Hello,

We build spraying and spreading machines for hill farms. Our dealers keep asking for something that carries fence posts, seedlings and tools where no track goes. We want an electric multirotor cargo drone with a winch. We would make 2,000 a year and sell them from our catalogue to farms, forestry crews and small contractors.

It must lift 85 kg and hold it in the air for 7 minutes, with a fifth of the charge left. Ready to fly but unloaded, it should weigh no more than 90 kg. The winch should set loads down from 25 m, at 0.8 m/s or faster, and let go with nobody standing underneath.

Crews take off from small clearings, so everything, rotors included, has to fit a 3.6 m square. One person must be able to pack it up without tools. Packed, it goes under a pickup's cover: 1.7 m wide, 1.5 m long and 1.0 m high.

It works in rain and dust, to IP55. The pilot often can't see the drop point, so he needs a view of it and a warning of trees. If one motor dies, the drone must still land once it has shed its load. If everything fails, it must come down slowly, load included.

It must run on the battery pack that our customers already own: 52 V, 41 Ah, 14.7 kg, 170 x 210 mm and 295 mm high. The plug overhangs one 170 mm side near the top. Each 210 mm side has a guide groove 25 mm wide, 28 mm off its middle toward the plug. One of the grooves has a pocket for a 6 mm latch pin, 244 mm above the pack's foot.

Works cost should stay under 12,000 dollars without packs. We are a metal and plastics shop. We have no composite lay-up and few skilled hands, and our milling machines take nothing longer than 700 mm.

Regards

The designer's answer:

**What has to be lifted, and by how many rotors**

At the brief's limits the drone weighs 90 + 85 = 175 kg, or 429 N for each of four arms. Large drones tend to grow, so I size the rotors for about 460 N an arm.

The 3.6 m square decides the layout. Eight rotors in one plane, three along each side, can be at most 1.15 m across if they clear by 70 mm. That is 8.3 m2 of disc, but on eight arms that all have to fold, four of them reaching 1.7 m from the middle. Four single rotors need only four arms, but one dead motor brings the drone down. I take four arms with two rotors each, one above the other and turning opposite ways. The discs are 1,575 mm across on a 1,648 mm square, so neighbours clear by at least 63 mm, with the arms drooping by 2 degrees, and the whole spans 3.23 m. The swept area is 7.8 m2.

Each propeller sits straight on an outrunner motor, built round a bought 155 mm stator and its magnets, with no gearing. I estimate 469 N an arm at 1,550 rpm and 17.4 N m a motor, and about 780 N at 2,000 rpm; for strength I take 810 N. The motor is rated for 18 N m and peaks at 34. Hover therefore uses nearly all of the continuous rating, and eight minutes are long enough to heat the windings. Their temperature must be measured over a whole loaded flight; if it is too high, the motor needs a longer stator.

Each motor draws about 60 A, so the drone draws 8 x 60 = 480 A. Two packs give 82 Ah x 0.8 / 480 A = 8.2 minutes. One pack would save 14.7 kg, but the current falls only to about 425 A, and the flight lasts under 5 minutes. So there are two packs in parallel, one on each side of the frame's middle crossbeam. Rails enter the packs' offset grooves, so a pack goes in only one way round, and a sprung pin latches it.

**Blades without a lay-up shop**

Sixteen blades a drone make 32,000 a year. Laid-up carbon would be stiffer, but the customer has neither the shop nor the hands for it, and sixteen bought blades a drone would weigh on the cost target. I injection-mould the blades in PA6-GF30. The root is 13 to 14 mm thick and would set with voids, so it is shot over a moulded core. The softer plastic twists more under lift. I answer with sections that are fullest near the leading edge and cambered by 4 to 6%. Each blade turns on a steel sleeve between PTFE washers, and folds by hand.

**Arms that fold past each other**

An arm that hinged downward would strike the ground: it is 700 mm long, on a frame 620 mm up. Arms that pull off would need a 120 A connector each. So the arms swing level. The rear one goes forward by 109 degrees beside the frame, and the front one rearward by 116 degrees outside it. Sprung clips hold them. One side is folded at a time, rear arm first, which keeps the weight over the skids.

The arm is a bought carbon tube, 50 mm outside and 45 inside. Where it leaves its root, 637 mm from the rotor shaft, 461 N gives 294 N m. Over a section modulus of 4,220 mm3 that is 70 MPa, and 122 MPa at 810 N. The tube is specified without a bending strength so far, which its maker has to state.

A 12 mm pin runs on one side of the tube. On the other, two links and a cam lever draw the hinge faces together. The cam has 3 mm of throw and goes 10 degrees past centre, a detent pin secures the handle, and eccentrics set the preload. A sensor in the frame's corner sees the shut handle, and an open lock bars the start. All four arms take the same forged root and the same lock; two are turned over.

**The frame**

A welded frame would soften its 6061-T6 and need fitting by hand. I use two extruded side beams and three extruded crossbeams, screwed together. The beams are 745 mm long, too long for the mills, so they are sawn, drilled in a jig and given their dowel slots on a router.

Forged 7075 corners carry the arms. At a front corner, lift twists the joint by 461 N x 0.579 m = 267 N m. Four M8 screws, taken at 15 kN each and a friction of 0.2, hold 4 x 15,000 x 0.2 x 0.0288 = 346 N m. At 810 N the twist is 469 N m, so two 10 mm dowels back them up. Even alone they would bear 469 N m / 0.082 m = 5.7 kN each, or 191 MPa on the beam's 3 mm wall, where 6061-T6 yields at about 276. The beam takes one in a reamed hole and the other in a short slot, because their distance of 82 mm scatters between the two jigs.

A bent 3 mm sheet tray hangs between the beams and carries packs and winch. Two bent 28 mm tubes form the legs and skids, with die-cast sockets at the top and two braces across the rear pair.

**A winch that lies flat**

A drum on a level axle would pay the line straight down. But its flanges are 237 mm across, and with the same ground clearance it would make the drone about 120 mm taller, which uses up the pickup's height. I stand the axis upright, with the bought actuator reaching into the drum from above. The price is a level wind and a sheave. The sheave is needed anyway: a load hung under the drum, 245 mm behind the rotors' middle, would pitch the drone with 834 N x 0.245 m = 204 N m. At the sheave's 20 mm it is 17 N m.

The drum takes 34.9 m of 5 mm rope, of which 30 m pay out. On the outermost layer the load needs 834 N x 0.1025 m = 85 N m, of the actuator's 110. The drum's two halves are the same casting, turned over. The hook's two jaws open by radio, and a snagged line can be run right off the drum.

**Processes, wiring and rain**

At this volume tooled parts pay. Motor bases, bells and mounts, controller housings and drum halves are die-cast in A380 with draft, and only their fits and small holes are machined. Covers are moulded: ASA for the nose and the parachute pod, glass-filled nylon for parts that clamp or guard. Flat plates are laser-cut, and the locks' small links stamped.

Each pack feeds two copper bars in the nose through 70 mm2 leads. From there an AWG4 pair runs through each hinge and tube, with a slack loop for folding, to one sealed controller that drives both motors. The other two boards sit above a sealed deck, and the tub under it is a drained splash cover. The motors stay open for cooling air. Three radars, a lidar, four cameras in the mast and a pilot's camera watch the surroundings. The pilot's camera has two lenses, one forward and one straight down. He switches between them over its one video link, so the radio needs no second input. A bought parachute for 200 kg sits at the tail, and stops the rotors when it fires.

Assembly runs from the frame and tray to legs, winch, pod, battery bays and deck, then the winch's cage and hook, the finished arms, nose covers, propellers and packs. A propeller comes off with four screws. With it and the fan off, four more reached between the bell's spokes free the motor from its mount.

**Check against the brief**

- **Payload, 85 kg:** to be tested. The estimated 469 N an arm covers the 461 N that the drone really needs.
- **Mass, 90 kg:** missed. My budget was 89.4 kg, but the pieces and wires add up to about 103 kg. The extra 13 kg would have to come out of the 74 kg that aren't packs, and I see no cheap way to do it: would 103 kg still serve your crews?
- **Flight time, 7 minutes:** 8.2 by calculation, to be flown.
- **Winch, 25 m at 0.8 m/s:** met, with 30 m, and 0.96 m/s on the innermost layer (11.7 rad/s x 82.5 mm).
- **Release at a distance:** to be tested under load. A full load that still hangs won't come off yet: the jaws must lift it over their upturned tips, which takes about 417 N x tan 49° x 0.036 m = 17 N m each, and their drive gives 8, or 15 at its peak. It needs a stronger drive or jaws with lower tips.
- **3.6 m square:** met, 3.23 m.
- **Packed size:** met, about 1.45 m wide over the front blades' tips, 1.23 m long and 0.87 m high, of the 1.7, 1.5 and 1.0 m allowed.
- **One person, no tools:** levers, pins and blades all work by hand; to be tried.
- **IP55:** to be tested; the open windings rely on varnish, and the bearings are bought with sealing lips (6003-2RS).
- **View and warning:** to be tested. A forward lens alone would show the drop point on the approach but not from right above, hence the second one. The line hangs 0.47 m behind it, so a load 25 m down is only about 1 degree off the middle of the picture (0.47 / 25 = 0.019). Radars and lidar are fitted for the warning.
- **One dead motor:** to be tested. Empty, an arm needs 253 N, and half of 780 N is 390 N. Loaded it needs 461 N, so the load must drop at once, which waits for the change to the hook.
- **Slow descent:** to be tested; 188 kg loaded is within the parachute's 200.
- **The customers' pack:** it fits and latches by the brief's sizes, but I assumed the depth of its grooves and pocket and the shape of its plug, which must be measured on a pack; whether each gives 240 A in hover is to be tested.
- **Cost:** not costed. Moulded blades, shared castings and identical arm roots serve it.

Besides the hook, three weak spots remain. The nylon blades need a spin test on a rig with a stronger motor, at 2,830 rpm, warm and damp: that doubles the pull on their roots at 2,000 rpm, as is asked of aircraft propellers. The arm feeds have no fuses but those in the packs. Each needs its own at the copper bars, sized from the arm's peak current (about 240 A for seconds) and what AWG4 can bear, in a holder that fits lugs 20 mm apart; if one blows, that arm stops and the parachute has to open. The rear arms' cable loop must be proved over repeated folding.

The model that follows doesn't have the arm fuses or the changed hook. Please don't release it for production until they are in, you have agreed to the 103 kg, the tubes' strength and the pack's sizes have been confirmed, the drone has been costed and it has passed every test named above, the blades' spin test first.

design.py (build123d, millimetres) builds the pieces and their assembly, and ends with product, the parts list, where each made piece names the folder of its shop programs. Its other words: bodies: what moves as one, the first standing still; joins: how the copies of a body hold; joints: a tree, each at 0 in the pose drawn; stops: copies that meet at the end of a range; couples: gears, screws, belts and cables; cables: drawn only; order: each copy with the way it comes from, and how far; show: about six seconds of the product at work; bends: pressed aside as the other moves; yearly: how many are made in a year; spec: the ratings, loads, sizes and flows of such a product; drives: what moves each axis; tools: tool points with their payload; balances: it walks, flies, swims or balances; harnesses: wires and cables with their ends, holds and runs, cut to length; tolerances: datums, sizes and fits that matter, by piece. Part 1 of 4:

FILE: design.py
"""Coaxial cargo drone: four folding arms, eight rotors, two batteries, a winch and a parachute. x right, y forward, z up."""
import math
from collections import defaultdict
from functools import cache

from build123d import *


# ---- Layout
ROTOR_XY = 824  # each rotor shaft from the middle, in x and in y
ROTOR_D = 1575
FRAME_Z = 620  # middle plane of the beams
DROOP = 2  # the arms fall toward their tips
SWEEP = {"rear": 23, "front": 37}  # the arm's angle from the x axis
ARM_L = {"rear": 732, "front": 700}  # hinge face to rotor shaft
FOLD, STOW = {"rear": 109, "front": 116}, {"rear": 8, "front": 25}  # the arm's swing, and the folded blades' angle to the arm
STOW_X, STOW_BASE, STOW_SEAT, STOW_POST_D = {"rear": 330, "front": 290}, 36, 3, 14  # where a clip takes the folded tube; its heights to the tube's axis and to its screw
STOW_STRIP, STOW_MOUTH = 0.8, 36
DRAIN_D = 6  # the holes that let rain out of the motor mounts, the drum's cage and the nose
AZIMUTH = {"rear left": (16, 159), "rear right": (172, 251), "front left": (138, 246), "front right": (59, 174)}  # upper and lower propeller at rest

# ---- Frame
BEAM_IN, BEAM_OUT, BEAM_H, BEAM_WALL, BEAM_WEB_Z = 112, 140, 70, 3, 17
BEAM_X = (BEAM_IN + BEAM_OUT) / 2
BEAM_TOP, BEAM_FOOT = FRAME_Z + BEAM_H / 2, FRAME_Z - BEAM_H / 2
CROSS_Y = {"rear": -450, "middle": -100, "front": 245}
CROSS_W = 50
BEAM_ENDS = (CROSS_Y["rear"] - CROSS_W / 2, CROSS_Y["front"] + CROSS_W / 2)
FRAME_SCREWS = [(y, z) for y in (-16, 16) for z in (-24, 24)]  # M8, into each end of a crossbeam
CROSS_BOLTS = [(x, z) for x in (-34, 34) for z in (-10, 10)]  # M6, through a crossbeam
CROSS_TAPS = (-98, 98)  # M5 in its top, for the deck
PAD_T, PAD_END, PAD_SPOT = 10, 28, 16  # the corner's pad: thickness under the screws, reach toward the middle of the frame, spot faces
DOWELS, DOWEL_D, DOWEL_L, DOWEL_IN, PAD_TAIL = (-12, 70), 10, 16, 10, (81, 13)  # two dowels carry the arm's twist into the beam, one from a tail of the pad
DOWEL_SLOT_L, DOWEL_SLOT_W, DOWEL_SLOT_TOL = DOWEL_D + 0.4, DOWEL_D + 0.04, 0.02  # the beam takes the first dowel in an H7 hole, and the tail's in a slot that allows for their distance

# ---- Arm and hinge; x runs along the arm from the hinge face, the pin is on the +y side
TUBE_D, TUBE_BORE, TUBE_START, TUBE_PAST = 50, 45, 16, 40
SLEEVE_R, ROOT_L, GLUE_BORE, CABLE_BORE, STUB_BORE = 28.5, 95, 50.2, 44, 48
HEAD_Y, HEAD_Z = 31.5, 29.9  # half sizes of the blocks that meet at the hinge face
PIN_Y, PIN_D, KNUCKLE_R, KNUCKLE_Z, FORK_Z, FORK_X = 45, 12, 14.5, 17, 18.1, 15.5
BUSH_D = 14
LOCK_Y = -43
LINK_PIVOT, CAM_PIVOT, SAFETY_PIN = (84, LOCK_Y), (-23, LOCK_Y), (50, LOCK_Y)
LINK_W, LINK_T, LINK_Z, LOCK_PIN_D = 23, 3, 32, 8
ADJUSTER_D, ADJUSTER_H, ADJUST = 13, 7, 0.75  # the links turn on eccentrics, which a spanner sets until the shut lever preloads the hinge face
LINK_BOLT = (LINK_PIVOT[0], LINK_PIVOT[1] + ADJUST)
CAM_R, CAM_THROW, CAM_PAST, LEVER_OPEN, LINK_FREE, LINK_OPEN = 9, 3, 10, 88, 10, 132
SEAT_FLAT, SEAT_FLANK, LINK_IN = 1.5, 28, -0.8  # the greased cam is cradled in the horn, and draws the links in a little as it opens
HORN_BACK, HORN_END, HORN_Z, LINK_BOSS_R = -14, -49.6, 20, 9.5
TONGUE_X, TONGUE_END, TONGUE_W = 64, (135, -62), 32  # the lever's handle, with room for fingers between it and the tube
SWITCH_X, SWITCH_Y, SWITCH_D, SWITCH_L = -5.5, HORN_END + 0.3, 4, 27  # sunk in the horn's end, it senses the handle once that is past centre
ANTENNA_X, COLLAR_X, ROOT_RIVET_X = -110, -94, 60  # the antenna stands outside the rotor's disc
STUB_L = {"rear": 36, "front": 172}
FORGE_DRAFT, FORGE_STOCK = 3, 3

# ---- Motor; z runs from the arm's axis toward the propeller, the leads leave along +x
MOUNT_L, MOUNT_W, MOUNT_R, MOUNT_Z, MOUNT_NECK, MOUNT_RIVET_X = 118, 114, 42, 48, 80, -70
SPLIT = 0.2  # each clamp half stops this short of the tube's middle
MOUNT_SCREW_X, MOUNT_SCREW_Y, MOUNT_SCREW_Z = 13, 35, 12
MOUNT_DRAINS = [(51, 0), *[(x, s * y) for x, y in ((0, 48), (-45, 33)) for s in (-1, 1)]]  # one in each pocket; those of the two halves line up
FOOT_PCR, FLOOR_Z, GUARD_PCR = 46, 52, 68
STATOR_D, STATOR_BORE, STATOR_Z, STACK, SLOTS, POLES, AIR_GAP = 155, 116, 72, 16, 36, 42, 0.5
SHAFT_D, BEARING_D, BEARING_W, BEARING_Z = 17, 35, 10, (51, 76)  # bearing 6003
SHOULDER_Z, HUB_Z = (z + BEARING_W for z in BEARING_Z)
BASE_TOP, BELL_BORE, PILOT_D, SHAFT_BORE = STATOR_Z + STACK, 18, 24, 12
JOURNAL_D, BEARING_SEAT, STATOR_SEAT = SHAFT_D + 0.01, BEARING_D - 0.02, STATOR_BORE - 0.06  # m5, N7, and a glue line
SLIDING_D, SHIM_T = SHAFT_D - 0.01, 0.5  # g5: the shaft slides through the second bearing, and a shim picked in steps of 0.1 sets the end play
RING_D, RING_BORE, RING_Z = 164, 160, (67, 95)
RING_SEAT = RING_BORE + 0.09
SPIGOT_Z, BELL_Z, SEAT_Z, SPOKE_PHASE = 90, 99, 122, -15
FAN_D, FAN_H, FAN_T, FAN_VANES, FAN_PCR = 176, 10.5, 1.6, 24, 71
PROP_PCR, BLADE_X, BLADE_Z, EYE_D, EYE_H, EYE_NECK, SLEEVE_D = 22, 55, 137, 40, 14, 21, 12
WASHER_T, SLEEVE_L = 2, 17.5  # the sleeve is short of the stack, so that the nut sets the washers' squeeze
CLAMP_L, CLAMP_W, CLAMP_T, HUB_T = 156, 50, 5, 6
CLAMP_Z = BLADE_Z + EYE_H / 2 + WASHER_T
BLADE_FOLD = {"upper": (121, -106), "lower": (121, -118)}  # ahead and back, until the blade meets hub or fan
BLADE_L = ROTOR_D / 2 - BLADE_X
BLADE_ROOT, BLADE_SHOULDER, BLADE_STATIONS, GATE_FLAT = 19, 120, 18, 0.3
# leading edge, trailing edge, thickness, pitch and camber (% of the chord): at the neck, at the widest place and at the tip
BLADE_NECK, BLADE_WIDE, BLADE_TIP = (19, -19, 13.4, 0, 0), (30, -57, 6.5, 20, 4), (10, -20, 4.4, 4, 6)
CORE_END, CORE_T, CORE_CHORD, CORE_EYE, CORE_BOSS, SKIN = 140, 4.5, (0.8, 0.5), 33, 18, 2  # the thick root is moulded over a core, so that it sets without voids

# ---- Speed controller; x runs along the arm, z from the tube's axis toward the nose
ESC_FROM_ROTOR, ESC_L, ESC_W, ESC_R = 258, 156, 128, 8
SADDLE_Z, SADDLE_FLOOR, ESC_RIM, ESC_FLOOR, ESC_TOP, ESC_FINS = 33, 3, 34, 50, 53, 63
ESC_SCREWS = [(x, y) for x in (ESC_R - ESC_L / 2, ESC_L / 2 - ESC_R) for y in (ESC_R - ESC_W / 2, ESC_W / 2 - ESC_R)]
SADDLE_SCREWS = [(x, y) for x in (-36, 36) for y in (-37, 37)]
ESC_BOARD, ESC_NOTCH, BOARD_T, THERMAL_PAD = (140, 118), (7, 10), 1.6, 1
CAN_X, CAN_Y = (*range(-55, 24, 13), 43, 56), 51.5  # a row of capacitors along each edge of the board, beside the tube, with a gap for a screw
CAN_LEAD_ROOM = 1.4
SILICONE_T, GASKET_STOP = 1.25, 8  # gasket and pad are squeezed by a fifth, until the housing's bosses seat
ESC_BOARD_SCREWS = [(-52, -39), (-52, 39), (61, 0), (9, 0), (33, -CAN_Y), (33, CAN_Y)]  # four of them stand round the thermal pad, and press the board on it
WIRE_SLOT = (-34, 60, 26)  # middle, length and width of the slot in tube and saddle
GROMMET_X, DRAIN_X, PLUG_X, BUNDLE_D, GUIDE_D = -95, -104, 30, 20, 28
PHASE_Y, PHASE_PITCH, PHASE_Z, LAMP_Y, LAMP_Z = 27, 12, 61.5, 32, 42
COVER_X, COVER_SIZE, PLINTH_Z, COVER_TOP, COVER_SEAT = 61, (30, 53), 55, 69, 66.2  # the covers of the motors' terminals
COVER_Z, COVER_SCREWS = PLINTH_Z + 1, [(x, y) for x in (-11, 11) for y in (-22.5, 22.5)]
PHASE_PAD_X, SUPPLY_PAD, SIGNAL_X, TERMINAL_W, TERMINAL_H = 60, (-6, 7.5), -54, 9, 8  # where the wires end on the board
PHASE_PADS = {f"J{3 + 3 * i + k}": (stage, phase, side * PHASE_Y + (k - 1) * PHASE_PITCH) for i, (stage, side) in enumerate((("A", 1), ("B", -1))) for k, phase in enumerate("UVW")}

# ---- Landing gear
LEG_D, LEG_WALL, LEG_BEND, BRACE_D = 28, 2, 56, 25
LEG_X, LEG_Y, LEG_SPLAY, LEG_RAKE = 132, {"rear": -325, "front": 180}, 12.5, 10.5
SKID_FLAT, SKID_RISE = 142, 160
BRACE_Z = {"upper": 265, "lower": 119}
SOCKET_FLOOR, SOCKET_L, SOCKET_BOLT_Z, SOCKET_FLANGE, SOCKET_BOLT_Y, SOCKET_BORE = 14, 68, 42, 7, 31, 28.2
TEE_R, TEE_BOLT_X, TEE_SEAT, BRACE_GAP = 17, 42, 18, 19

# ---- Battery bay
BATTERY, BATTERY_Z, BATTERY_GAP = (170, 210, 295), 442, 50
BATTERY_Y = BATTERY_GAP + BATTERY[1] / 2  # each pack's middle from the middle crossbeam
TRAY_T, TRAY_BEND, TRAY_Z, TRAY_TOP, TRAY_L, TRAY_RIVET_Z = 3, 5, 430, 604, 550, 594
TRAY_STRUTS, STRUT_W = (-255, -130, 0, 130, 255), 40
TRAY_RIVETS = (-255, -155, -55, 55, 155, 255)
TIE_Z = {"arm": 560, "winch": 532, "battery plus": 504, "battery minus": 480}
SHOE_RIVETS = [(x, y) for x in (-74, 74) for y in (-70, 70)]
RAIL_X, RAIL_Y, RAIL_W, RAIL_T = 81.5, -28, 24, 4  # two rails guide each pack; they stand off its middle, so that it goes in one way round only
RAIL_KNEE, RAIL_FLARE, RAIL_LEAD, RAIL_BEND = 700, 30, 32, 6
BRACKET_W, BRACKET_T, BRACKET_TOP, RAIL_SCREW_Z, LATCH_Z = 26, 5, 696, 668, 686

# ---- Winch and hook
DRUM_Y, DRUM_Z, DRUM_R, DRUM_FLANGE, DRUM_H, ROPE_D, LINE = -245, 343, 80, 118.5, 37, 5, 30000
ROPE_TURNS, ROPE_LAYERS, ROPE_PITCH = 12, 5, ROPE_D + 0.2  # 34.9 m, under flanges that stand 2.7 rope diameters higher
ROPE_R, TRAVERSE = DRUM_R + (ROPE_LAYERS - 0.5) * ROPE_D, (ROPE_TURNS - 1) * ROPE_PITCH / 2
WIND_X, WIND_Y, WIND_W, WIND_SCREW, WIND_EYE, WIND_FOOT = -85, 33, 26, 19, 16, 5  # the level wind, from the sheave along and across the line
WINCH_T, WINCH_R, ACTUATOR_PCR, OUTPUT_PCR, CAGE_PCR = 6, 141, 50, 26, 134
WINCH_Z = TRAY_Z - WINCH_T
WINCH_BOLTS = [(s * x, y) for x, y in ((48, -325), (94, -132), (94, -36)) for s in (-1, 1)]
CAGE_DRAIN_PCR = 85
CAGE_TOP, CAGE_KNEE, CAGE_FOOT, CAGE_WINDOW = (127, WINCH_Z - 3.5), (122, 298), (98, 286), (311, 375)
HOOK_Y, HOOK_TOP, HOOK_D, HOOK_SCREW, JAW_Z, JAW_T, JAW_CLOSE = -20, 250, 80, 30, 190, 8, 45
JAW_DROP, JAW_SEAT, JAW_BACK, JAW_GAP, JAW_HUB = 30, 11, 23, 0.4, (15, 11)  # shut, the jaws overlap, and the load hangs plumb under their one pivot
SHEAVE_R, SHEAVE_W, SHEAVE_Z, CHEEKS, CHEEK_FOOT = 25, 15, 326, (-28, 40), -38
SHEAVE_DROP = WINCH_Z - SHEAVE_Z
SHEAVE_SCREWS = [(x, y) for x in (-12, 12) for y in (-22, 22)]

# ---- Nose; a row is a height and the right half of the outline there
SHELL, DECK_T, NOSE_R = 2.5, 4, 18
DECK_Z = BEAM_TOP + DECK_T
COVER_ROWS = [(BEAM_TOP, [(146, 172), (146, 420), (62, 590)]), (674, [(142, 175), (142, 419), (60, 585)]), (705, [(100, 192), (100, 410), (50, 511)])]
TUB_ROWS = [(BEAM_TOP, [(146, 276), (146, 420), (62, 590)]), (590, [(139, 279), (139, 416), (59, 578)]),
            (545, [(108, 281), (108, 400), (49, 519)]), (495, [(102, 284), (102, 392), (55, 487)])]
COVER_WELLS = [(s * x, y) for x, y in ((120, 320), (48, 540)) for s in (-1, 1)]
TUB_WELLS = [(s * x, y) for x, y in ((122, 378), (58, 515)) for s in (-1, 1)]
MAST_Y, MAST_D, MAST_TOP, RADAR_TOP = 365, 102, 867, 843
HUB_Y, HUB_BOARD = 245, (170, 96)
HUB_SCREWS = [(x, y) for x in (-80, 80) for y in (-43, 43)]
FC_Y, FC_BOARD, DAMPER_H = 458, (80, 60), 10
FC_SCREWS = [(x, y) for x in (-35, 35) for y in (-25, 25)]
LIDAR_Y, RADIO_Y, CAMERA_Y, LIGHT_XY, DECK_SLOT, DECK_HOLE = 548, 470, 450, (62, 350), (74, 335), (58, 478)
SLOT_SIZE, HOLE_D = (38, 50, 12), 20  # the wires' ways through the deck
BUS = {"+": (385, 30), "-": (415, 55)}  # each bar's y, and its insulators' height
LUG = {"front arm": 10, "service": 30, "battery": 50, "rear arm": 70}
BUS_BAR, BUS_MOUNT, LUG_X, LUG_T = (208, 22, 6), 92, sorted(s * x for x in LUG.values() for s in (-1, 1)), 2.5
UNIT_SCREW = 15  # bought modules have two M4 this far from their middle
POST_TOP, ANTENNA_H, COLLAR_EAR = 80, 44, 39

# ---- Parachute pod
POD_PLAN = [(92, -490), (37, -640)]  # right half, at the seam: a wedge between the rear rotors' discs
POD_FOOT, POD_SEAM, POD_TOP, POD_DRAFT, POD_STEP = 483, 666, 788, 1, 0.7
POD_FRONT, POD_Y = POD_PLAN[0][1], -560
POD_SCREWS = [(x, z) for x in (-52, 52) for z in (-20, 20)]
POD_FLOOR_SCREWS, POD_LID_SCREWS, TAIL_RADAR_Y = [(-50, -525), (50, -525)], [(-35, POD_Y), (35, POD_Y)], -605
POD_LEAD, POD_GUIDE = (0, -520), (42, 535)  # its plug; x and z of the screws of the guides that keep the rear arms' wires out of the rotors

CUT = Mode.SUBTRACT
ALONG_X, ALONG_Y = (0, 90, 0), (-90, 0, 0)
X, Y, Z = Vector(1, 0, 0), Vector(0, 1, 0), Vector(0, 0, 1)
FLIP = Rot(180, 0, 0)


def sin(a):
    return math.sin(math.radians(a))


def cos(a):
    return math.cos(math.radians(a))


def tan(a):
    return math.tan(math.radians(a))


def circle_of(r, count, start=0):
    return [(r * cos(start + 360 * k / count), r * sin(start + 360 * k / count)) for k in range(count)]


def both_sides(half):
    return [*half, *[(-p[0], *p[1:]) for p in reversed(half)]]


def outline(points, r=0, inset=0):
    """A closed sketch through points (x, y) or (x, y, corner radius)."""
    if sum(a[0] * b[1] - a[1] * b[0] for a, b in zip(points, [*points[1:], points[0]])) < 0:
        points = points[::-1]
    with BuildSketch() as sketch:
        Polygon(*[p[:2] for p in points], align=None)
        for p in points:
            if radius := (p[2] if len(p) > 2 else r):
                fillet(sketch.vertices().sort_by_distance((p[0], p[1], 0))[0], radius)
        if inset:
            offset(amount=-inset)
    return sketch.sketch


class Turned(BasePartObject):
    """A profile of (radius, z) revolved about z."""

    def __init__(self, profile, rotation=(0, 0, 0), mode=Mode.ADD):
        with BuildPart() as part:
            revolve(Plane.XZ * outline(profile), axis=Axis.Z)
        super().__init__(part.part, rotation=rotation, mode=mode)


class Boss(Turned):
    """A round boss, d across at z0, that narrows toward z1 by its draft."""

    def __init__(self, d, z0, z1, draft=0, rotation=(0, 0, 0), mode=Mode.ADD):
        super().__init__([(0, z0), (d / 2, z0), (d / 2 - abs(z1 - z0) * tan(draft), z1), (0, z1)], rotation, mode)


class Prism(BasePartObject):
    """A sketch extruded from z0 to z1, narrowing by its draft."""

    def __init__(self, sketch, z0, z1, draft=0, rotation=(0, 0, 0), mode=Mode.ADD):
        with BuildPart() as part:
            extrude(sketch, amount=abs(z1 - z0), taper=draft)
            if z1 < z0:
                mirror(about=Plane.XY, mode=Mode.REPLACE)
        super().__init__(Pos(0, 0, z0) * part.part, rotation=rotation, mode=mode)


class Block(Prism):
    """A rectangle with corners of radius r, extruded from z0 to z1."""

    def __init__(self, length, width, z0, z1, r=0, draft=0, rotation=(0, 0, 0), mode=Mode.ADD):
        with BuildSketch() as sketch:
            if not r:
                Rectangle(length, width)
            elif 2 * r < min(length, width):
                RectangleRounded(length, width, r)
            else:
                SlotOverall(max(length, width), 2 * r, rotation=90 * (width > length))
        super().__init__(sketch.sketch, z0, z1, draft, rotation, mode)


class Ring(Turned):
    def __init__(self, d, bore, z0, z1, rotation=(0, 0, 0), mode=Mode.ADD):
        super().__init__([(bore / 2, z0), (d / 2, z0), (d / 2, z1), (bore / 2, z1)], rotation, mode)


PITCH = {3: 0.5, 4: 0.7, 5: 0.8, 6: 1, 8: 1.25, 10: 1.5, 12: 1.5}  # ISO metric coarse; M12 fine
TAP_DRILL = {3: 2.5, 4: 3.3, 5: 4.2, 6: 5, 8: 6.8}
CLEAR = {3: 3.4, 4: 4.5, 5: 5.5, 6: 6.6, 8: 9}
RIVET_HOLE = 4.9


def spot(frame, *point):
    return [round(v, 3) for v in (frame * Pos(*point)).position]


def way(frame, direction):
    return [round(v, 6) for v in (frame * Pos(direction)).position - frame.position]


def hole(at, along, d, depth, **more):
    return {"at": list(at), "along": list(along), "d": d, "depth": depth, **more}


def tapped(at, along, m, length):
    return hole(at, along, TAP_DRILL[m], length + 3 * PITCH[m], tap=m, tap_depth=length)


def drill(holes):
    """Cuts a table of drilled, reamed, tapped and countersunk holes into the part being built."""
    for h in holes:
        r, depth = h["d"] / 2, h["depth"]
        wide, deep = h.get("tap", h.get("ream", h["d"])) / 2, h.get("tap_depth", depth)
        sunk = h.get("countersink", 2 * wide) / 2
        profile = [(0, -1), (sunk, -1), (sunk, 0), (wide, sunk - wide), (wide, deep), (r, deep), (r, depth), (0, depth + 0.6 * r)]
        with Locations(Plane(h["at"], z_dir=h["along"]).location):
            Turned(list(dict.fromkeys(profile)), mode=CUT)


HOLES = {}  # each piece's jig-drilled holes


# ======== Motor
HOLES["Motor base"] = [hole((x, y, MOUNT_Z), Z, CLEAR[6], 5) for x, y in circle_of(FOOT_PCR, 4)] + [tapped((x, y, FLOOR_Z), Z, 3, 6) for x, y in circle_of(GUARD_PCR, 3, 60)]


@cache
def motor_base_casting():
    seat, bore, top = STATOR_BORE / 2, BEARING_D / 2, STATOR_Z + STACK
    with BuildPart() as base:
        Turned([(bore - 0.3, MOUNT_Z), (seat - 0.2, MOUNT_Z), (seat, FLOOR_Z), (seat + 2, FLOOR_Z), (seat + 1.6, STATOR_Z + 0.5), (seat + 0.7, STATOR_Z + 0.5), (seat + 0.4, top),
                (seat - 2, top), (seat - 3, FLOOR_Z, 1.5), (bore + 4.6, FLOOR_Z, 1.5), (bore + 3.6, BASE_TOP), (bore - 0.3, BASE_TOP), (bore - 0.7, BEARING_Z[1] + 0.5),
                (15.9, BEARING_Z[1] + 0.5), (15.5, SHOULDER_Z - 0.5), (bore - 0.7, SHOULDER_Z - 0.5)])
        with PolarLocations(38.5, 8, 22.5):
            Block(36.5, 3, FLOOR_Z, 68, draft=1.5)  # ribs
        with PolarLocations(GUARD_PCR - 3, 3, 60):
            Block(15, 10, FLOOR_Z, FLOOR_Z + 5, r=3, draft=2)  # ears for the guard
        with PolarLocations(40, 4, 45):
            Boss(22, MOUNT_Z, FLOOR_Z, draft=3, mode=CUT)  # air and water pass here
    return base.part


def make_motor_base():
    with BuildPart() as base:
        add(motor_base_casting())
        Ring(STATOR_BORE + 8, STATOR_SEAT, STATOR_Z, BASE_TOP, mode=CUT)
        for floor, mouth, lead_in in ((BEARING_Z[1], BASE_TOP, -0.6), (SHOULDER_Z, MOUNT_Z, 0.6)):  # a bearing from each side, against the shoulder
            Turned([(0, floor), (BEARING_SEAT / 2, floor), (BEARING_SEAT / 2, mouth + lead_in), (BEARING_SEAT / 2 + 0.6, mouth), (0, mouth)], mode=CUT)
        drill(HOLES["Motor base"])
    return base.part


HOLES["Motor bell"] = [tapped((x, y, SEAT_Z), -Z, 6, 13) for x, y in circle_of(PROP_PCR, 4, 45)] + [tapped((x, y, BELL_Z), -Z, 3, 5) for x, y in circle_of(FAN_PCR, 4, SPOKE_PHASE)]


@cache
def motor_bell_casting():
    rim, under, bore = RING_D / 2, RING_Z[1], BELL_BORE / 2
    with BuildPart() as bell:
        Turned([(rim - 4.8, SPIGOT_Z), (rim - 1.7, SPIGOT_Z), (rim - 1.5, under), (rim, under), (rim - 0.2, BELL_Z), (rim - 4.8, BELL_Z), (rim - 5.1, under)])
        Turned([(bore - 1.3, HUB_Z - 0.5), (11.2, HUB_Z - 0.5), (11.5, under, 1.5), (30, under), (29.8, BELL_Z), (13.6, BELL_Z, 1.5), (13, SEAT_Z + 0.5), (bore - 0.3, SEAT_Z + 0.5)])
        with PolarLocations(53, 4, SPOKE_PHASE):
            Block(52, 12, under, BELL_Z, draft=3)  # spokes
        with PolarLocations(PROP_PCR, 4, 45):
            Boss(12, BELL_Z, SEAT_Z + 0.5, draft=1.2)  # the propeller's seat
            with Locations((-7, 0)):
                Block(8, 3.4, BELL_Z, SEAT_Z - 3, draft=1.5)
            Boss(4.7, SEAT_Z + 0.5, SEAT_Z - 13, draft=2.5, mode=CUT)
            Boss(7, under, SEAT_Z - 15.5, draft=3, mode=CUT)
    return bell.part


def make_motor_bell():
    with BuildPart() as bell:
        add(motor_bell_casting())
        Ring(RING_D + 4, RING_SEAT, SPIGOT_Z - 1, RING_Z[1], mode=CUT)  # press seat of the rotor ring
        Boss(BELL_BORE, HUB_Z - 1, SEAT_Z + 1, mode=CUT)
        Boss(30, HUB_Z - 1, HUB_Z, mode=CUT)
        Boss(70, SEAT_Z, SEAT_Z + 1, mode=CUT)
        drill(HOLES["Motor bell"])
    return bell.part


def make_rotor_ring():
    with BuildPart() as ring:
        Ring(RING_D, RING_BORE, *RING_Z)
        chamfer(ring.edges().filter_by(GeomType.CIRCLE).group_by(Axis.Z)[-1].sort_by(SortBy.RADIUS)[0], 0.5)
    return ring.part


SHAFT_FOOT, SHAFT_TOP, GROOVE_Z, JOURNAL_Z = MOUNT_Z - 1, SEAT_Z + 3, BEARING_Z[0] - SHIM_T, BEARING_Z[1] - 1
SHAFT_PROFILE = [(SLIDING_D / 2 - 0.6, SHAFT_FOOT), (SLIDING_D / 2, SHAFT_FOOT + 0.6), (SLIDING_D / 2, JOURNAL_Z - 1), (JOURNAL_D / 2, JOURNAL_Z), (JOURNAL_D / 2, HUB_Z),
                 (BELL_BORE / 2 + 0.02, HUB_Z + 1), (BELL_BORE / 2 + 0.02, SEAT_Z), (PILOT_D / 2 - 0.03, SEAT_Z), (PILOT_D / 2 - 0.03, SHAFT_TOP)]


def make_motor_shaft():
    with BuildPart() as shaft:
        Turned([(SHAFT_BORE / 2, SHAFT_FOOT), *SHAFT_PROFILE, (SHAFT_BORE / 2, SHAFT_TOP)])
        Ring(20, 16.2, GROOVE_Z - 1.1, GROOVE_Z, mode=CUT)  # groove to DIN 471
    return shaft.part


def make_stator_core():
    with BuildPart() as core:
        with BuildSketch(Plane.XY.offset(STATOR_Z)):
            Circle(STATOR_D / 2)
            Circle(STATOR_D / 2 - 1.5, mode=CUT)
            with PolarLocations(STATOR_D / 2, SLOTS, 180 / SLOTS):
                Rectangle(6, 2.5, mode=CUT)
            with PolarLocations(69, SLOTS):
                Rectangle(15, 5)
            Circle(STATOR_BORE / 2 + 4.5)
            Circle(STATOR_BORE / 2, mode=CUT)
        extrude(amount=STACK)
    return core.part


def make_stator_windings():
    with BuildPart() as coils:
        with BuildSketch(*[Plane.YZ.rotated((0, 0, 360 * k / SLOTS)).offset(63) for k in range(SLOTS)]):
            with Locations((0, STATOR_Z + STACK / 2)):
                RectangleRounded(10.4, STACK + 10, 4)
                Rectangle(5, STACK, mode=CUT)
        extrude(amount=12)
        Ring(146, 128, STATOR_Z - 8, STATOR_Z - 4)  # the wires that link the coils
    return coils.part


LEAD_R, LEAD_Z, LEAD_PITCH = 100, 57, 9.5


def make_stator_lead_boot():
    with BuildPart() as boot:
        extrude(Plane.XZ * outline([(62, 52.5), (90, 52.5), (90, 61.5), (80, STATOR_Z - 8), (62, STATOR_Z - 8)]), amount=15, both=True)
        fillet(boot.edges().filter_by(Axis.Z), 2)
        with Locations(*[(0, k * LEAD_PITCH, LEAD_Z) for k in (-1, 0, 1)]):
            Boss(8.8, 88, LEAD_R, draft=1, rotation=ALONG_X)
        with Locations((84, 0)), GridLocations(0, 21, 1, 2):
            Boss(5.5, 53, 50.7, draft=15)  # the heads of its two screws
            hexagon(2.5, 50, 52, CUT)
    return boot.part


def make_magnet_ring():
    with BuildPart() as magnets:
        with BuildSketch(Plane.XY.offset(STATOR_Z - 1)):
            Circle(RING_BORE / 2 - 0.02)
            Circle(STATOR_D / 2 + AIR_GAP, mode=CUT)
            with PolarLocations(STATOR_D / 2, POLES):
                Rectangle(3.6, 1.5, mode=CUT)
        extrude(amount=STACK + 2)
    return magnets.part


GUARD_TOP, GUARD_NOTCH = 65, 31


def make_motor_guard():
    rim = RING_D / 2
    with BuildPart() as guard:
        Turned([(58.4, FLOOR_Z - 2), (rim - 8, FLOOR_Z - 2), (rim - 0.2, 58), (rim, GUARD_TOP), (rim - 2, GUARD_TOP), (rim - 2.2, 58.8), (rim - 8.8, FLOOR_Z), (58.5, FLOOR_Z)])
        with PolarLocations(rim - 5, 40, 20, 328):
            Block(4, 4.5, GUARD_TOP, MOUNT_Z, draft=1, mode=CUT)  # air inlets
        with Locations((rim - 10, 0)):
            Block(40, GUARD_NOTCH + 0.6, GUARD_TOP + 1, MOUNT_Z, draft=1, mode=CUT)  # the leads' way out
        with PolarLocations(GUARD_PCR, 3, 60):
            Boss(CLEAR[3], MOUNT_Z, FLOOR_Z, mode=CUT)
    return guard.part


def vaned_disc(bore):  # one row of the fan that draws air through the motor; the two rows are moulded apart
    with BuildPart() as disc:
        Turned([(bore / 2, FAN_H - FAN_T), (FAN_D / 2, FAN_H - FAN_T), (FAN_D / 2 - 0.1, FAN_H), (bore / 2 + 0.1, FAN_H)])
        with PolarLocations(FAN_D / 2 - 9.5, FAN_VANES, 180 / FAN_VANES):
            Block(18, 1.5, FAN_H - FAN_T, 0, draft=1)
        with PolarLocations(FAN_PCR, 4):
            Boss(7, FAN_H - FAN_T, 0, draft=1)
            Boss(CLEAR[3], FAN_H, 0, draft=0.5, mode=CUT)
    return disc.part


def make_fan_ring():
    return vaned_disc(130)


def make_cooling_cover():
    return vaned_disc(60)


# ======== Propeller
CLAMP_HOLES = [(x, y, CLEAR[6]) for x, y in circle_of(PROP_PCR, 4, 45)] + [(s * BLADE_X, 0, 8.2) for s in (-1, 1)] + [(0, 0, 20)]
HOLES["Blade hub"] = ([hole((x, y, SEAT_Z), Z, CLEAR[6], 26) for x, y in circle_of(PROP_PCR, 4, 45)] + [hole((0, 0, SEAT_Z), Z, PILOT_D - 0.3, 8, ream=PILOT_D)]
                      + [hole((s * BLADE_X, 0, SEAT_Z), Z, 8.2, 8, countersink=18) for s in (-1, 1)])


@cache
def blade_hub_forging():
    with BuildPart() as hub:
        Block(CLAMP_L, CLAMP_W, SEAT_Z + HUB_T, SEAT_Z, r=CLAMP_W / 2, draft=5)
        with PolarLocations(PROP_PCR, 4, 45):
            Turned([(0, SEAT_Z + HUB_T), (8.5, SEAT_Z + HUB_T), (7, SEAT_Z + HUB_T + 1.5), (6, CLAMP_Z, 1), (0, CLAMP_Z)])
    return hub.part


def make_blade_hub():
    with BuildPart() as hub:
        add(blade_hub_forging())
        drill(HOLES["Blade hub"])
    return hub.part


def make_clamp_plate():
    with BuildPart() as plate:
        with BuildSketch():
            SlotOverall(CLAMP_L - 6, CLAMP_W - 6)
            for x, y, d in CLAMP_HOLES:
                with Locations((x, y)):
                    Circle(d / 2, mode=CUT)
        extrude(amount=CLAMP_T)
    return plate.part


def aerofoil(x, lead, trail, thick, pitch, camber):
    """A section across the blade. It is fullest near its leading edge, and cambered, so that its lift does not twist it."""
    chord, sides = lead - trail, []
    for side in (1, -1):
        points = []
        for a in range(0, 181, 30):
            y = (lead + trail + chord * cos(a)) / 2
            points.append((x, y, (y + 6) * tan(pitch) + chord * camber / 100 * sin(a) ** 2 + side * thick / 2 * sin(a) * (0.87 + 0.55 * cos(a))))
        ends = [(0, -0.1, side * thick * 0.37), (0, -0.1, -side * thick * 0.22)]
        sides.append(Edge.make_spline(points, ends, parameters=list(range(7)), scale=False))
    return Face(Wire(sides))


def blade_stations():
    """x, leading edge, trailing edge, thickness, pitch and camber, from the neck to the tip."""
    for k in range(BLADE_STATIONS + 1):
        t = k / BLADE_STATIONS
        x = BLADE_ROOT + (BLADE_L - BLADE_ROOT) * (0.3 * t + 0.7 * t * t)
        out, flare = (x - BLADE_SHOULDER) / (BLADE_L - BLADE_SHOULDER), sin(90 * min((x - BLADE_ROOT) / (BLADE_SHOULDER - BLADE_ROOT), 1)) ** 2
        yield x, *[neck + flare * (wide + out * (tip - wide) - neck) for neck, wide, tip in zip(BLADE_NECK, BLADE_WIDE, BLADE_TIP)]


@cache
def blade_wing():
    with BuildPart() as wing:
        loft([aerofoil(*station) for station in blade_stations()])
    return wing.part


def core_section(x, lead, trail, thick, pitch, camber):
    """A slab with blunt edges along the blade's mean line."""
    mean = lambda y: (y + 6) * tan(pitch) + (lead - trail) * camber / 100 * (1 - ((2 * y - lead - trail) / (lead - trail)) ** 2)
    front, back, half = lead * CORE_CHORD[0], trail * CORE_CHORD[1], min(CORE_T - 0.2, thick - 2 * SKIN) / 2
    side = [(front - 0.2, 0.6 * half), ((front + back) / 2, half), (back + 0.2, 0.6 * half)]
    return Face(Wire.make_polygon([(x, y, mean(y) + h) for y, h in [(front, 0), *side, (back, 0), *[(y, -h) for y, h in reversed(side)]]]))


def core_tongue():
    with BuildPart() as tongue:
        loft([core_section(*station) for station in blade_stations() if station[0] < CORE_END])
    return tongue.part


@cache
def make_blade_core_ccw():
    with BuildPart() as core:
        with BuildSketch():
            Circle(CORE_EYE / 2)
            add(outline([(0, -CORE_EYE / 2), (EYE_NECK - 1, -CORE_EYE / 2, 2), (EYE_NECK - 1, CORE_EYE / 2, 2), (0, CORE_EYE / 2)]))
            split(bisect_by=Plane.YZ.offset(GATE_FLAT - CORE_EYE / 2))
        extrude(amount=CORE_T / 2, taper=1)
        Boss(CORE_BOSS, 0, EYE_H / 2, draft=1)  # the second mould shuts on it
        Boss(SLEEVE_D + 0.2, 0, EYE_H, mode=CUT)
        mirror(about=Plane.XY)
        add(core_tongue())
    return core.part


def make_blade_core_cw():
    with BuildPart() as core:
        mirror(make_blade_core_ccw(), about=Plane.XZ)
    return core.part


@cache
def blade_form():
    with BuildPart() as blade:
        with BuildSketch():
            Circle(EYE_D / 2)
            add(outline([(0, -EYE_D / 2), (EYE_NECK, -EYE_D / 2, 3), (EYE_NECK, EYE_D / 2, 3), (0, EYE_D / 2)]))
            split(bisect_by=Plane.YZ.offset(GATE_FLAT - EYE_D / 2))  # a flat for the gate
        extrude(amount=EYE_H / 2, taper=1)
        Boss(SLEEVE_D + 0.2, 0, EYE_H, mode=CUT)
        mirror(about=Plane.XY)
        add(blade_wing())
    return blade.part


@cache
def make_blade_ccw():
    with BuildPart() as blade:
        add(blade_form())
        add(make_blade_core_ccw(), mode=CUT)
    return blade.part


def make_blade_cw():
    with BuildPart() as blade:
        mirror(make_blade_ccw(), about=Plane.XZ)
    return blade.part


# ======== Arm
HOLES["Mount half"] = ([tapped((x, y, MOUNT_Z), -Z, 6, 14) for x, y in circle_of(FOOT_PCR, 4, 45)] + [hole((MOUNT_RIVET_X, 0, SLEEVE_R), -Z, RIVET_HOLE, 6)]
                       + [hole((s * MOUNT_SCREW_X, MOUNT_SCREW_Y, SPLIT), Z, CLEAR[5], 14) for s in (-1, 1)] + [tapped((s * MOUNT_SCREW_X, -MOUNT_SCREW_Y, SPLIT), Z, 5, 14) for s in (-1, 1)])


def cradle(x0, x1, r=SLEEVE_R):
    """The wall of a clamp half round a tube along x, with drafted ends."""
    Turned([(0, x0 - 1), (r, x0), (r, x1), (0, x1 + 1)], rotation=ALONG_X)


@cache
def mount_casting():
    with BuildPart() as mount:
        Block(MOUNT_L, MOUNT_W, SPLIT, MOUNT_Z, r=MOUNT_R, draft=0.8)
        with Locations((MOUNT_L / 2 - 4, 0)):
            Block(14, 34, SPLIT, 32, r=4, draft=1.5)  # raised panel on the tip
        Block(MOUNT_L - 4.2, MOUNT_W - 4.2, MOUNT_Z, 2.6, r=MOUNT_R - 2.1, draft=1.4, mode=CUT)
        cradle(-MOUNT_NECK, TUBE_PAST + 5)
        with PolarLocations(FOOT_PCR, 4, 45):
            Boss(14, 2, MOUNT_Z, draft=1.2)
            with Locations((11, 0)):
                Block(13, 4, 2, MOUNT_Z - 6, draft=1.2)
        with GridLocations(2 * MOUNT_SCREW_X, 2 * MOUNT_SCREW_Y, 2, 2):
            Boss(11, 2, MOUNT_SCREW_Z, draft=2)
            Boss(4, MOUNT_SCREW_Z, 0, draft=2.8, mode=CUT)
        split(bisect_by=Plane.XY.offset(SPLIT))
        Turned([(0, -2 * MOUNT_NECK), (TUBE_D / 2, -2 * MOUNT_NECK), (TUBE_D / 2, TUBE_PAST + 1), (0, TUBE_PAST + 2)], rotation=ALONG_X, mode=CUT)
        with PolarLocations(FOOT_PCR, 4, 45):
            Boss(8.4, 0, MOUNT_Z - 16.5, draft=2, mode=CUT)  # the motor's posts are cored from both ends
            Boss(4.7, MOUNT_Z, MOUNT_Z - 14, draft=2.5, mode=CUT)
        with Locations(*MOUNT_DRAINS):
            Boss(DRAIN_D, 3, 0, draft=6, mode=CUT)
    return mount.part


def make_mount_half():
    with BuildPart() as mount:
        add(mount_casting())
        drill(HOLES["Mount half"])
    return mount.part


def arm_tube(end):
    """Along x, with the wires' slot toward +z."""
    with BuildPart() as tube:
        Ring(TUBE_D, TUBE_BORE, TUBE_START, ARM_L[end] + TUBE_PAST, rotation=ALONG_X)
        with Locations((ARM_L[end] - ESC_FROM_ROTOR + WIRE_SLOT[0], 0)):
            Block(*WIRE_SLOT[1:], 0, TUBE_D, r=10, mode=CUT)
        with Locations((ROOT_RIVET_X, 0), (ARM_L[end] + MOUNT_RIVET_X, 0)):
            Boss(RIVET_HOLE, -TUBE_D, TUBE_D, rotation=ALONG_Y, mode=CUT)
        with Locations((ARM_L[end] - ESC_FROM_ROTOR + DRAIN_X, 0)):
            Boss(4, -TUBE_D, TUBE_D, rotation=ALONG_Y, mode=CUT)  # rain that runs in from the hinge drains before the grommet
    return tube.part


def make_rear_tube():
    return arm_tube("rear")


def make_front_tube():
    return arm_tube("front")


def tube_seal(middle):
    rim = TUBE_BORE / 2 + 0.4
    with BuildPart() as seal:
        Turned([(rim, 0), (rim - 0.1, 6), (rim - 2.5, 6), (rim - 3, 1.5), *middle])
        mirror(about=Plane.XY)
    return seal.part


GROMMET_HOLES = [(0, -4.9, 8.3), (0, 4.9, 8.3), (-6, 0, 2.7)]  # each seals on one of the supply wires or on the control cable


def make_tube_grommet():
    with BuildPart() as grommet:
        add(tube_seal([(12, 1.5), (11.5, 4), (0, 4), (0, 0)]))
        for x, y, d in GROMMET_HOLES:
            with Locations((x, y)):
                Boss(d, -4, 4, mode=CUT)
    return grommet.part


def make_tube_plug():
    return tube_seal([(0, 1.5), (0, 0)])


def knuckle(toward):
    """The plan of a hinge eye, with a gusset that runs back to the arm along +x or -x."""
    with BuildSketch() as sketch:
        with BuildLine():
            start, leave = (-toward * KNUCKLE_R * sin(11), PIN_Y - KNUCKLE_R * cos(11)), (toward * KNUCKLE_R * sin(36), PIN_Y + KNUCKLE_R * cos(36))
            foot = (leave[0] + toward * (leave[1] - 20) / tan(36), 20)
            ThreePointArc(start, (-toward * KNUCKLE_R, PIN_Y), leave)
            Polyline(leave, foot, (foot[0], 10), (start[0], 10), start)
        make_face()
    return sketch.sketch


HOLES["Arm root"] = [hole((0, PIN_Y, HEAD_Z), -Z, PIN_D - 0.2, 62, ream=PIN_D), hole((*LINK_BOLT, LINK_Z - 0.1), -Z, 8.1, 66),
                     *[hole((ROOT_RIVET_X, 0, s * SLEEVE_R), -s * Z, RIVET_HOLE, 6) for s in (-1, 1)]]
FORK_END, FORK_R = 26, 5


@cache
def root_forging():
    with BuildPart() as root:
        Turned([(0, 2), (SLEEVE_R, 2), (SLEEVE_R, ROOT_L - 22, 3), (31, ROOT_L - 19, 2), (31, ROOT_L + 5), (0, ROOT_L + 5)], rotation=ALONG_X)
        for s in (-1, 1):
            split(bisect_by=Plane((ROOT_L + FORGE_STOCK, 0, 0), z_dir=(-1, 0, s * tan(FORGE_DRAFT))))
            Prism(outline([(-FORGE_STOCK, -HEAD_Y), (22, -HEAD_Y, 6), (22, HEAD_Y), (-FORGE_STOCK, HEAD_Y)]), 0, s * HEAD_Z, FORGE_DRAFT)
            Prism(knuckle(1), 0, s * HEAD_Z, FORGE_DRAFT)
            with Locations((LINK_PIVOT[0], LINK_PIVOT[1] + 14)):
                Block(2 * LINK_BOSS_R, 28 + 2 * LINK_BOSS_R, 0, s * (LINK_Z - 0.1), r=LINK_BOSS_R, draft=FORGE_DRAFT)  # the links' boss
    return root.part


def make_arm_root():
    with BuildPart() as root:
        add(root_forging())
        with Locations((-10, HEAD_Y - 50)):
            Box(20, 100, 100, mode=CUT)  # hinge face
        with Locations((0, FORK_END + 30)):
            Block(2 * FORK_Z, 60, -20, FORK_X, r=FORK_R, rotation=ALONG_X, mode=CUT)  # fork
        Turned([(0, -5), (CABLE_BORE / 2, -5), (CABLE_BORE / 2, TUBE_START), (GLUE_BORE / 2, TUBE_START), (GLUE_BORE / 2, ROOT_L - 0.8), (GLUE_BORE / 2 + 0.8, ROOT_L),
                (40, ROOT_L), (40, ROOT_L + 5), (0, ROOT_L + 5)], rotation=ALONG_X, mode=CUT)
        drill(HOLES["Arm root"])
    return root.part


def hinge_on_corner(end):
    """The hinge face as seen from the middle of the corner's pad: x outward, y toward the middle of the frame."""
    a, reach = SWEEP[end], ARM_L[end]
    return Pos(ROTOR_XY - BEAM_OUT - reach * cos(a), abs(CROSS_Y[end]) - ROTOR_XY + reach * sin(a)) * Rot(0, 0, -a)


CAM_SEAT = Pos(CAM_PIVOT[0] + CAM_THROW * cos(CAM_PAST), LOCK_Y + CAM_THROW * sin(CAM_PAST))  # the shut cam's centre
CHEEK_CUT, CHEEK_X = 8, -12


def corner_holes(end):
    h = hinge_on_corner(end)
    holes = [hole(spot(h, 0, PIN_Y, KNUCKLE_Z), -Z, BUSH_D - 0.2, 36, ream=BUSH_D), hole(spot(h, SWITCH_X, HORN_END, 0), way(h, Y), SWITCH_D + 0.1, SWITCH_L + 1)]
    holes += [hole((0, y, 0), X, DOWEL_D - 0.2, DOWEL_IN + {"rear": 5, "front": 1}[end], ream=DOWEL_D) for y in DOWELS]
    return holes + [hole(spot(h, ANTENNA_X, 0, SLEEVE_R), -Z, 12, 9)] * (end == "front")


@cache
def corner_forging(end):
    with BuildPart() as corner:
        with Locations(hinge_on_corner(end)):
            Turned([(0, -STUB_L[end] - 2), (SLEEVE_R, -STUB_L[end], 2), (SLEEVE_R, -2), (0, -2)], rotation=ALONG_X)
            for s in (-1, 1):
                Prism(outline([(FORGE_STOCK, -HEAD_Y), (-28, -HEAD_Y, 5), (-28, HEAD_Y, 5), (FORGE_STOCK, HEAD_Y)]), 0, s * HEAD_Z, FORGE_DRAFT)
                Prism(knuckle(-1), 0, s * (KNUCKLE_Z + 1), FORGE_DRAFT)
                Prism(outline([(2, -25), (HORN_BACK, -25), (HORN_BACK, HORN_END, 3), (2, HORN_END, 3)]), 0, s * HORN_Z, FORGE_DRAFT)  # horn
        for s in (-1, 1):
            Prism(outline([(-FORGE_STOCK, PAD_END), (PAD_T + 3, PAD_END), (PAD_T + 3, -64), (-FORGE_STOCK, -64)], r=4), 0, s * (BEAM_H / 2 - 0.5), FORGE_DRAFT)  # pad
            Prism(outline([(0.5 - FORGE_STOCK, PAD_TAIL[0]), (PAD_T - 0.5, PAD_TAIL[0]), (PAD_T - 0.5, 0), (0.5 - FORGE_STOCK, 0)], r=4), 0, s * PAD_TAIL[1], FORGE_DRAFT)
            if end == "front":
                Prism(outline([(6, PAD_END - 4), (PAD_T + 4, PAD_END - 4, 3), (54, -76), (6, -50)]), 0, s * 6, FORGE_DRAFT)  # web
    return corner.part


def cam_seat():
    """A hollow of the cam's own radius, about the shut cam's centre, whose outer flank runs out straight."""
    flank = Vector(cos(SEAT_FLANK), -sin(SEAT_FLANK)) * CAM_R
    out = flank - Vector(sin(SEAT_FLANK), cos(SEAT_FLANK)) * CAM_R
    with BuildSketch() as seat:
        with BuildLine():
            RadiusArc((0, SEAT_FLAT + CAM_R), (CAM_R, SEAT_FLAT), CAM_R)
            Line((CAM_R, SEAT_FLAT), (CAM_R, 0))
            RadiusArc((CAM_R, 0), flank, CAM_R)
            Polyline(flank, out, (0, out.Y), (0, SEAT_FLAT + CAM_R))
        make_face()
    return seat.sketch

@cache
def frame_corner(end):
    h = hinge_on_corner(end)
    with BuildPart() as corner:
        add(corner_forging(end))
        with Locations(h):
            Boss(STUB_BORE, -STUB_L[end] - 8, 5, rotation=ALONG_X, mode=CUT)
            with Locations((10, HEAD_Y - 50)):
                Box(20, 100, 100, mode=CUT)  # hinge face
            with Locations(*[(0, HEAD_Y + 19.5, s * (KNUCKLE_Z + CHEEK_CUT / 2)) for s in (-1, 1)]):
                Block(CHEEK_CUT, 40, CHEEK_X, 20, r=CHEEK_CUT / 2, rotation=ALONG_X, mode=CUT)  # seats of the bushes' flanges
        with Locations(h * CAM_SEAT):
            Prism(cam_seat(), -HORN_Z - 2, 40, mode=CUT)
        with Locations((-2.5, 60 - PAD_END)):
            Box(5, 120, 100, mode=CUT)  # the face that lies on the beam
        with Locations(*[(0, y, z) for y, z in FRAME_SCREWS]):
            Boss(CLEAR[8], -5, 20, rotation=ALONG_X, mode=CUT)
            Boss(PAD_SPOT, PAD_T, 40, rotation=ALONG_X, mode=CUT)
        drill(corner_holes(end))
    return corner.part


def make_rear_corner():
    return frame_corner("rear")


def make_front_left_corner():
    return frame_corner("front")


def make_front_right_corner():  # the same forging, with the antenna's hole in its other side
    with BuildPart() as corner:
        mirror(frame_corner("front"), about=Plane.XY)
    return corner.part


def mirrored(holes, axis):
    turn = lambda v: [-c if k == axis else c for k, c in enumerate(v)]
    return [{**h, "at": turn(h["at"]), "along": turn(h["along"])} for h in holes]


HOLES["Rear corner"], HOLES["Front left corner"], HOLES["Front right corner"] = corner_holes("rear"), corner_holes("front"), mirrored(corner_holes("front"), 2)
LEVER_Z = LINK_Z - 0.1
HOLES["Lock lever"] = [hole((*CAM_PIVOT, LEVER_Z), -Z, LOCK_PIN_D - 0.2, 66, ream=LOCK_PIN_D), hole((*SAFETY_PIN, LEVER_Z), -Z, 6.2, 66)]


def lever_section():
    """Cam, a handle that shuts against the links' boss, and a heel that stops the lever when it is open."""
    shut, (tip_x, tip_y), (lug, boss) = LOCK_Y - LINK_BOSS_R, TONGUE_END, (SAFETY_PIN[0], LINK_PIVOT[0])
    with BuildSketch() as section:
        add(outline([(-27, -45), (-35.1, -45, 2), (-34, -51, 3), (-27, -56.5, 5), (boss + 12, shut - 4, 30), (tip_x, tip_y - 3.5, 1.5), (tip_x, tip_y, 1.5), (boss + 12, shut, 30),
                     (lug + 2, shut, 1), (lug + 2, LOCK_Y), (lug - 2, LOCK_Y), (lug - 2, shut, 1), (2, -51, 30), (-18, -51), (-18, -46)]))
        with Locations(CAM_SEAT):
            Circle(CAM_R)
        with Locations(SAFETY_PIN):
            Circle(6)
    return section.sketch


def make_lock_lever():
    with BuildPart() as lever:
        extrude(lever_section(), amount=LEVER_Z, both=True)
        with Locations((TONGUE_X + 50, LOCK_Y)):
            for s in (-1, 1):
                Block(100, 60, s * TONGUE_W / 2, s * LINK_Z, mode=CUT)
        drill(HOLES["Lock lever"])
    return lever.part


LINK_HOLES = [(0, LOCK_PIN_D + 0.1), (SAFETY_PIN[0] - CAM_PIVOT[0], 6.5), (LINK_PIVOT[0] - CAM_PIVOT[0], ADJUSTER_D)]


def make_lock_link():
    with BuildPart() as link:
        with BuildSketch():
            SlotCenterPoint((LINK_HOLES[-1][0] / 2, 0), (0, 0), LINK_W)
            for x, d in LINK_HOLES:
                with Locations((x, 0)):
                    Circle(d / 2, mode=CUT)
        extrude(amount=LINK_T)
    return link.part


def make_lock_adjuster():
    with BuildPart() as adjuster:
        Boss(ADJUSTER_D - 0.12, 0, ADJUSTER_H)
        hexagon(17, LINK_T + 0.3, ADJUSTER_H)
        with Locations((0, ADJUST)):
            Boss(8.15, 0, ADJUSTER_H, mode=CUT)
    return adjuster.part


def folded_on_corner(end):
    return hinge_on_corner(end) * Pos(0, PIN_Y) * Rot(0, 0, FOLD[end]) * Pos(0, -PIN_Y)


def stow_post(end):
    """Place, length and slant of a clip's post: for a rear arm it stands on the beam, for a front arm on the folded rear arm."""
    x, y, _ = spot(folded_on_corner(end), STOW_X[end], STOW_BASE, 0)
    slant = 90 + SWEEP[end] - FOLD[end]
    if end == "rear":
        return y, x, slant
    x, y, _ = spot(folded_on_corner("rear").inverse(), x, CROSS_Y["front"] - CROSS_Y["rear"] - y, 0)
    return x, -y - STOW_BASE, slant + stow_post("rear")[2]


def stow_seat(end):
    _, length, slant = stow_post(end)
    return Pos(0, 0, length) * Rot(0, -slant, 0)


for end in FOLD:
    HOLES[f"{end.title()} stow post"] = [tapped((0, 0, 0), Z, 6, 16), tapped(spot(stow_seat(end), 0, 0, 0), way(stow_seat(end), -Z), 6, 11)]


def clip_post(end):
    with BuildPart() as post:
        Boss(STOW_POST_D, 0, 100)
        split(bisect_by=Plane(stow_seat(end)), keep=Keep.BOTTOM)
        drill(HOLES[f"{end.title()} stow post"])
    return post.part


def make_rear_stow_post():
    return clip_post("rear")


def make_front_stow_post():
    return clip_post("front")


def collar_half(screw_hole):
    with BuildPart() as collar:
        cradle(-17, 17, SLEEVE_R + 3)
        Block(20, 2 * COLLAR_EAR + 12, SPLIT, 3, r=5, draft=1)
        with GridLocations(0, 2 * COLLAR_EAR, 1, 2):
            Boss(8.5, 2, 10, draft=1)
            Boss(screw_hole, 0, 10, draft=0.6, mode=CUT)
        split(bisect_by=Plane.XY.offset(SPLIT))
    return collar.part


def make_antenna_post():
    with BuildPart() as post:
        add(collar_half(3))
        with Locations((ANTENNA_X - COLLAR_X, 0)):
            Boss(34, 20, POST_TOP, draft=1)
            Boss(29, 20, POST_TOP - SHELL, draft=1, mode=CUT)
            Boss(12.2, POST_TOP - 5, POST_TOP, mode=CUT)
        Boss(2 * SLEEVE_R, -40, 30, rotation=ALONG_X, mode=CUT)
    return post.part


def make_antenna_strap():
    with BuildPart() as strap:
        add(collar_half(4))
        Boss(2 * SLEEVE_R, -30, 30, rotation=ALONG_X, mode=CUT)
    return strap.part


# ======== Speed controller
def esc_room(wall, corner, r):
    """The plan of the room inside the walls, round the screws in its corners."""
    x, y = ESC_L / 2 - wall, ESC_W / 2 - wall
    upper = [(x, y - corner, 1.5), (x - corner, y - corner, r), (x - corner, y, 1.5)]
    return outline(both_sides([(u, -v, radius) for u, v, radius in reversed(upper)] + upper))


def saddle_half(room, ribs, span, neck=22):
    with BuildPart() as half:
        Block(ESC_L + 0.8, ESC_W + 0.8, SPLIT, SADDLE_Z, r=ESC_R + 0.4, draft=0.7)
        Prism(room, SADDLE_Z, SADDLE_FLOOR, draft=0.7, mode=CUT)
        cradle(-ESC_L / 2 - neck, ESC_L / 2 + 3, TUBE_D / 2 + 2.8)
        with Locations(*[(x, 0) for x in ribs]):
            Block(2.4, span, 2, SADDLE_Z - 1, draft=0.6)
        split(bisect_by=Plane.XY.offset(SPLIT))
    return half.part


def make_esc_saddle():
    with BuildSketch() as room:
        RectangleRounded(ESC_L - 4, ESC_W - 4, ESC_R - 2)
    with BuildPart() as saddle:
        add(saddle_half(room.sketch, (-48, -24, 0, 24, 48), ESC_W - 2))
        Block(ESC_L - 2, 2.2, 20, SADDLE_Z - 1, draft=0.6)
        with Locations((62.5, 0)):
            Block(29, 96, SPLIT, SADDLE_Z - 0.5, r=3, draft=0.7)  # hollow block at the outboard end, open below
            Block(24.6, 91.6, 0, SADDLE_Z - 2.7, r=1, draft=0.7, mode=CUT)
        Boss(TUBE_D, -ESC_L, ESC_L, rotation=ALONG_X, mode=CUT)
        with Locations(*ESC_SCREWS):
            Boss(9.4, 0, SADDLE_FLOOR, mode=CUT)
        with Locations(*SADDLE_SCREWS):
            Boss(4, 0, SADDLE_FLOOR, mode=CUT)
    return saddle.part


def make_esc_back():
    with BuildPart() as back:
        add(saddle_half(esc_room(2, 13.2, 7.2), (6, 48), 2 * CAN_Y - 18))
        with Locations(*ESC_SCREWS):
            Boss(11.4, 0, SADDLE_Z - SADDLE_FLOOR, draft=0.7, mode=CUT)
            Boss(CLEAR[5], 0, SADDLE_Z, mode=CUT)
        with Locations(*SADDLE_SCREWS):
            Boss(8, 2, 14, draft=1)
            Boss(3, 0, 14, draft=0.6, mode=CUT)
        Boss(TUBE_D, -ESC_L, ESC_L, rotation=ALONG_X, mode=CUT)
        with Locations((WIRE_SLOT[0], 0)):
            Block(*WIRE_SLOT[1:], SADDLE_Z, 10, r=10, draft=1, mode=CUT)
    return back.part


def gasket_section():
    with BuildSketch() as gasket:
        RectangleRounded(ESC_L, ESC_W, ESC_R)
        add(esc_room(4, 11.2, 7.2), mode=CUT)
        with Locations(*ESC_SCREWS):
            Circle(GASKET_STOP / 2 + 0.2, mode=CUT)
    return gasket.sketch


def make_esc_gasket():
    with BuildPart() as gasket:
        extrude(gasket_section(), amount=SILICONE_T)
    return gasket.part


COVERS = [Pos(COVER_X, s * PHASE_Y) for s in (-1, 1)]
HOLES["ESC housing"] = ([tapped((x, y, SADDLE_Z), Z, 5, 12) for x, y in ESC_SCREWS] + [tapped((x, y, ESC_FLOOR - THERMAL_PAD), Z, 3, 5.5) for x, y in ESC_BOARD_SCREWS]
                        + [tapped(spot(cover, x, y, PLINTH_Z), -Z, 3, 6) for cover in COVERS for x, y in COVER_SCREWS]
                        + [hole((-ESC_L / 2, s * LAMP_Y, LAMP_Z), X, 9, 5) for s in (-1, 1)])
RELIEF_W, RELIEF_TOP, PLINTH = 37, COVER_TOP - 2, (COVER_SIZE[0] + 1, COVER_SIZE[1] + 2 * PHASE_Y + 0.6)


def terminal_windows(z0, z1, draft=0):
    with Locations((PHASE_PAD_X, 0)), GridLocations(0, 2 * PHASE_Y, 1, 2):
        Block(TERMINAL_W + 5, 2 * PHASE_PITCH + TERMINAL_W + 5, z0, z1, r=2, draft=draft, mode=CUT)


@cache
def esc_casting():
    with BuildPart() as housing:
        Block(ESC_L, ESC_W, ESC_RIM, ESC_TOP, r=ESC_R, draft=2)
        fillet(housing.edges().group_by(Axis.Z)[-1], 3)
        with Locations((COVER_X, 0)):
            Block(*PLINTH, ESC_FLOOR, PLINTH_Z, r=4, draft=2)
        Prism(esc_room(2.8, 10.4, 5.2), ESC_RIM, ESC_FLOOR, draft=2.4, mode=CUT)
        with Locations(((CAN_X[0] + CAN_X[-1]) / 2, 0)), GridLocations(0, 2 * CAN_Y, 1, 2):
            Block(CAN_X[-1] - CAN_X[0] + 10, 4, ESC_FLOOR, ESC_FLOOR + CAN_LEAD_ROOM, r=1.5, draft=10, mode=CUT)  # room for the capacitors' leads
        terminal_windows(ESC_FLOOR, PLINTH_Z, 3)
        with Locations(*ESC_SCREWS):
            Boss(GASKET_STOP, ESC_RIM, SADDLE_Z, draft=5)
            Boss(4.1, SADDLE_Z, ESC_TOP, draft=2.2, mode=CUT)
        with Locations(*ESC_BOARD_SCREWS):
            Boss(7, ESC_FLOOR + CAN_LEAD_ROOM, ESC_FLOOR - THERMAL_PAD, draft=5)
        with Locations(*[at for at in ESC_BOARD_SCREWS if at[0] != COVER_X]):
            Boss(7, ESC_TOP, ESC_TOP + 5.5, draft=3)
        with Locations((14, 0)), GridLocations(5, 0, 12, 1):
            Block(2.3, ESC_W - 10, ESC_TOP, ESC_FINS, draft=2.5)
    return housing.part


def make_esc_housing():
    with BuildPart() as housing:
        add(esc_casting())
        drill(HOLES["ESC housing"])
    return housing.part


def make_terminal_gasket():
    with BuildPart() as gasket:
        with Locations((COVER_X, 0)):
            Block(*PLINTH, 0, SILICONE_T, r=4)
        terminal_windows(0, SILICONE_T)
        with Locations(*COVERS), Locations(*COVER_SCREWS):
            Boss(CLEAR[3], 0, SILICONE_T, mode=CUT)
    return gasket.part
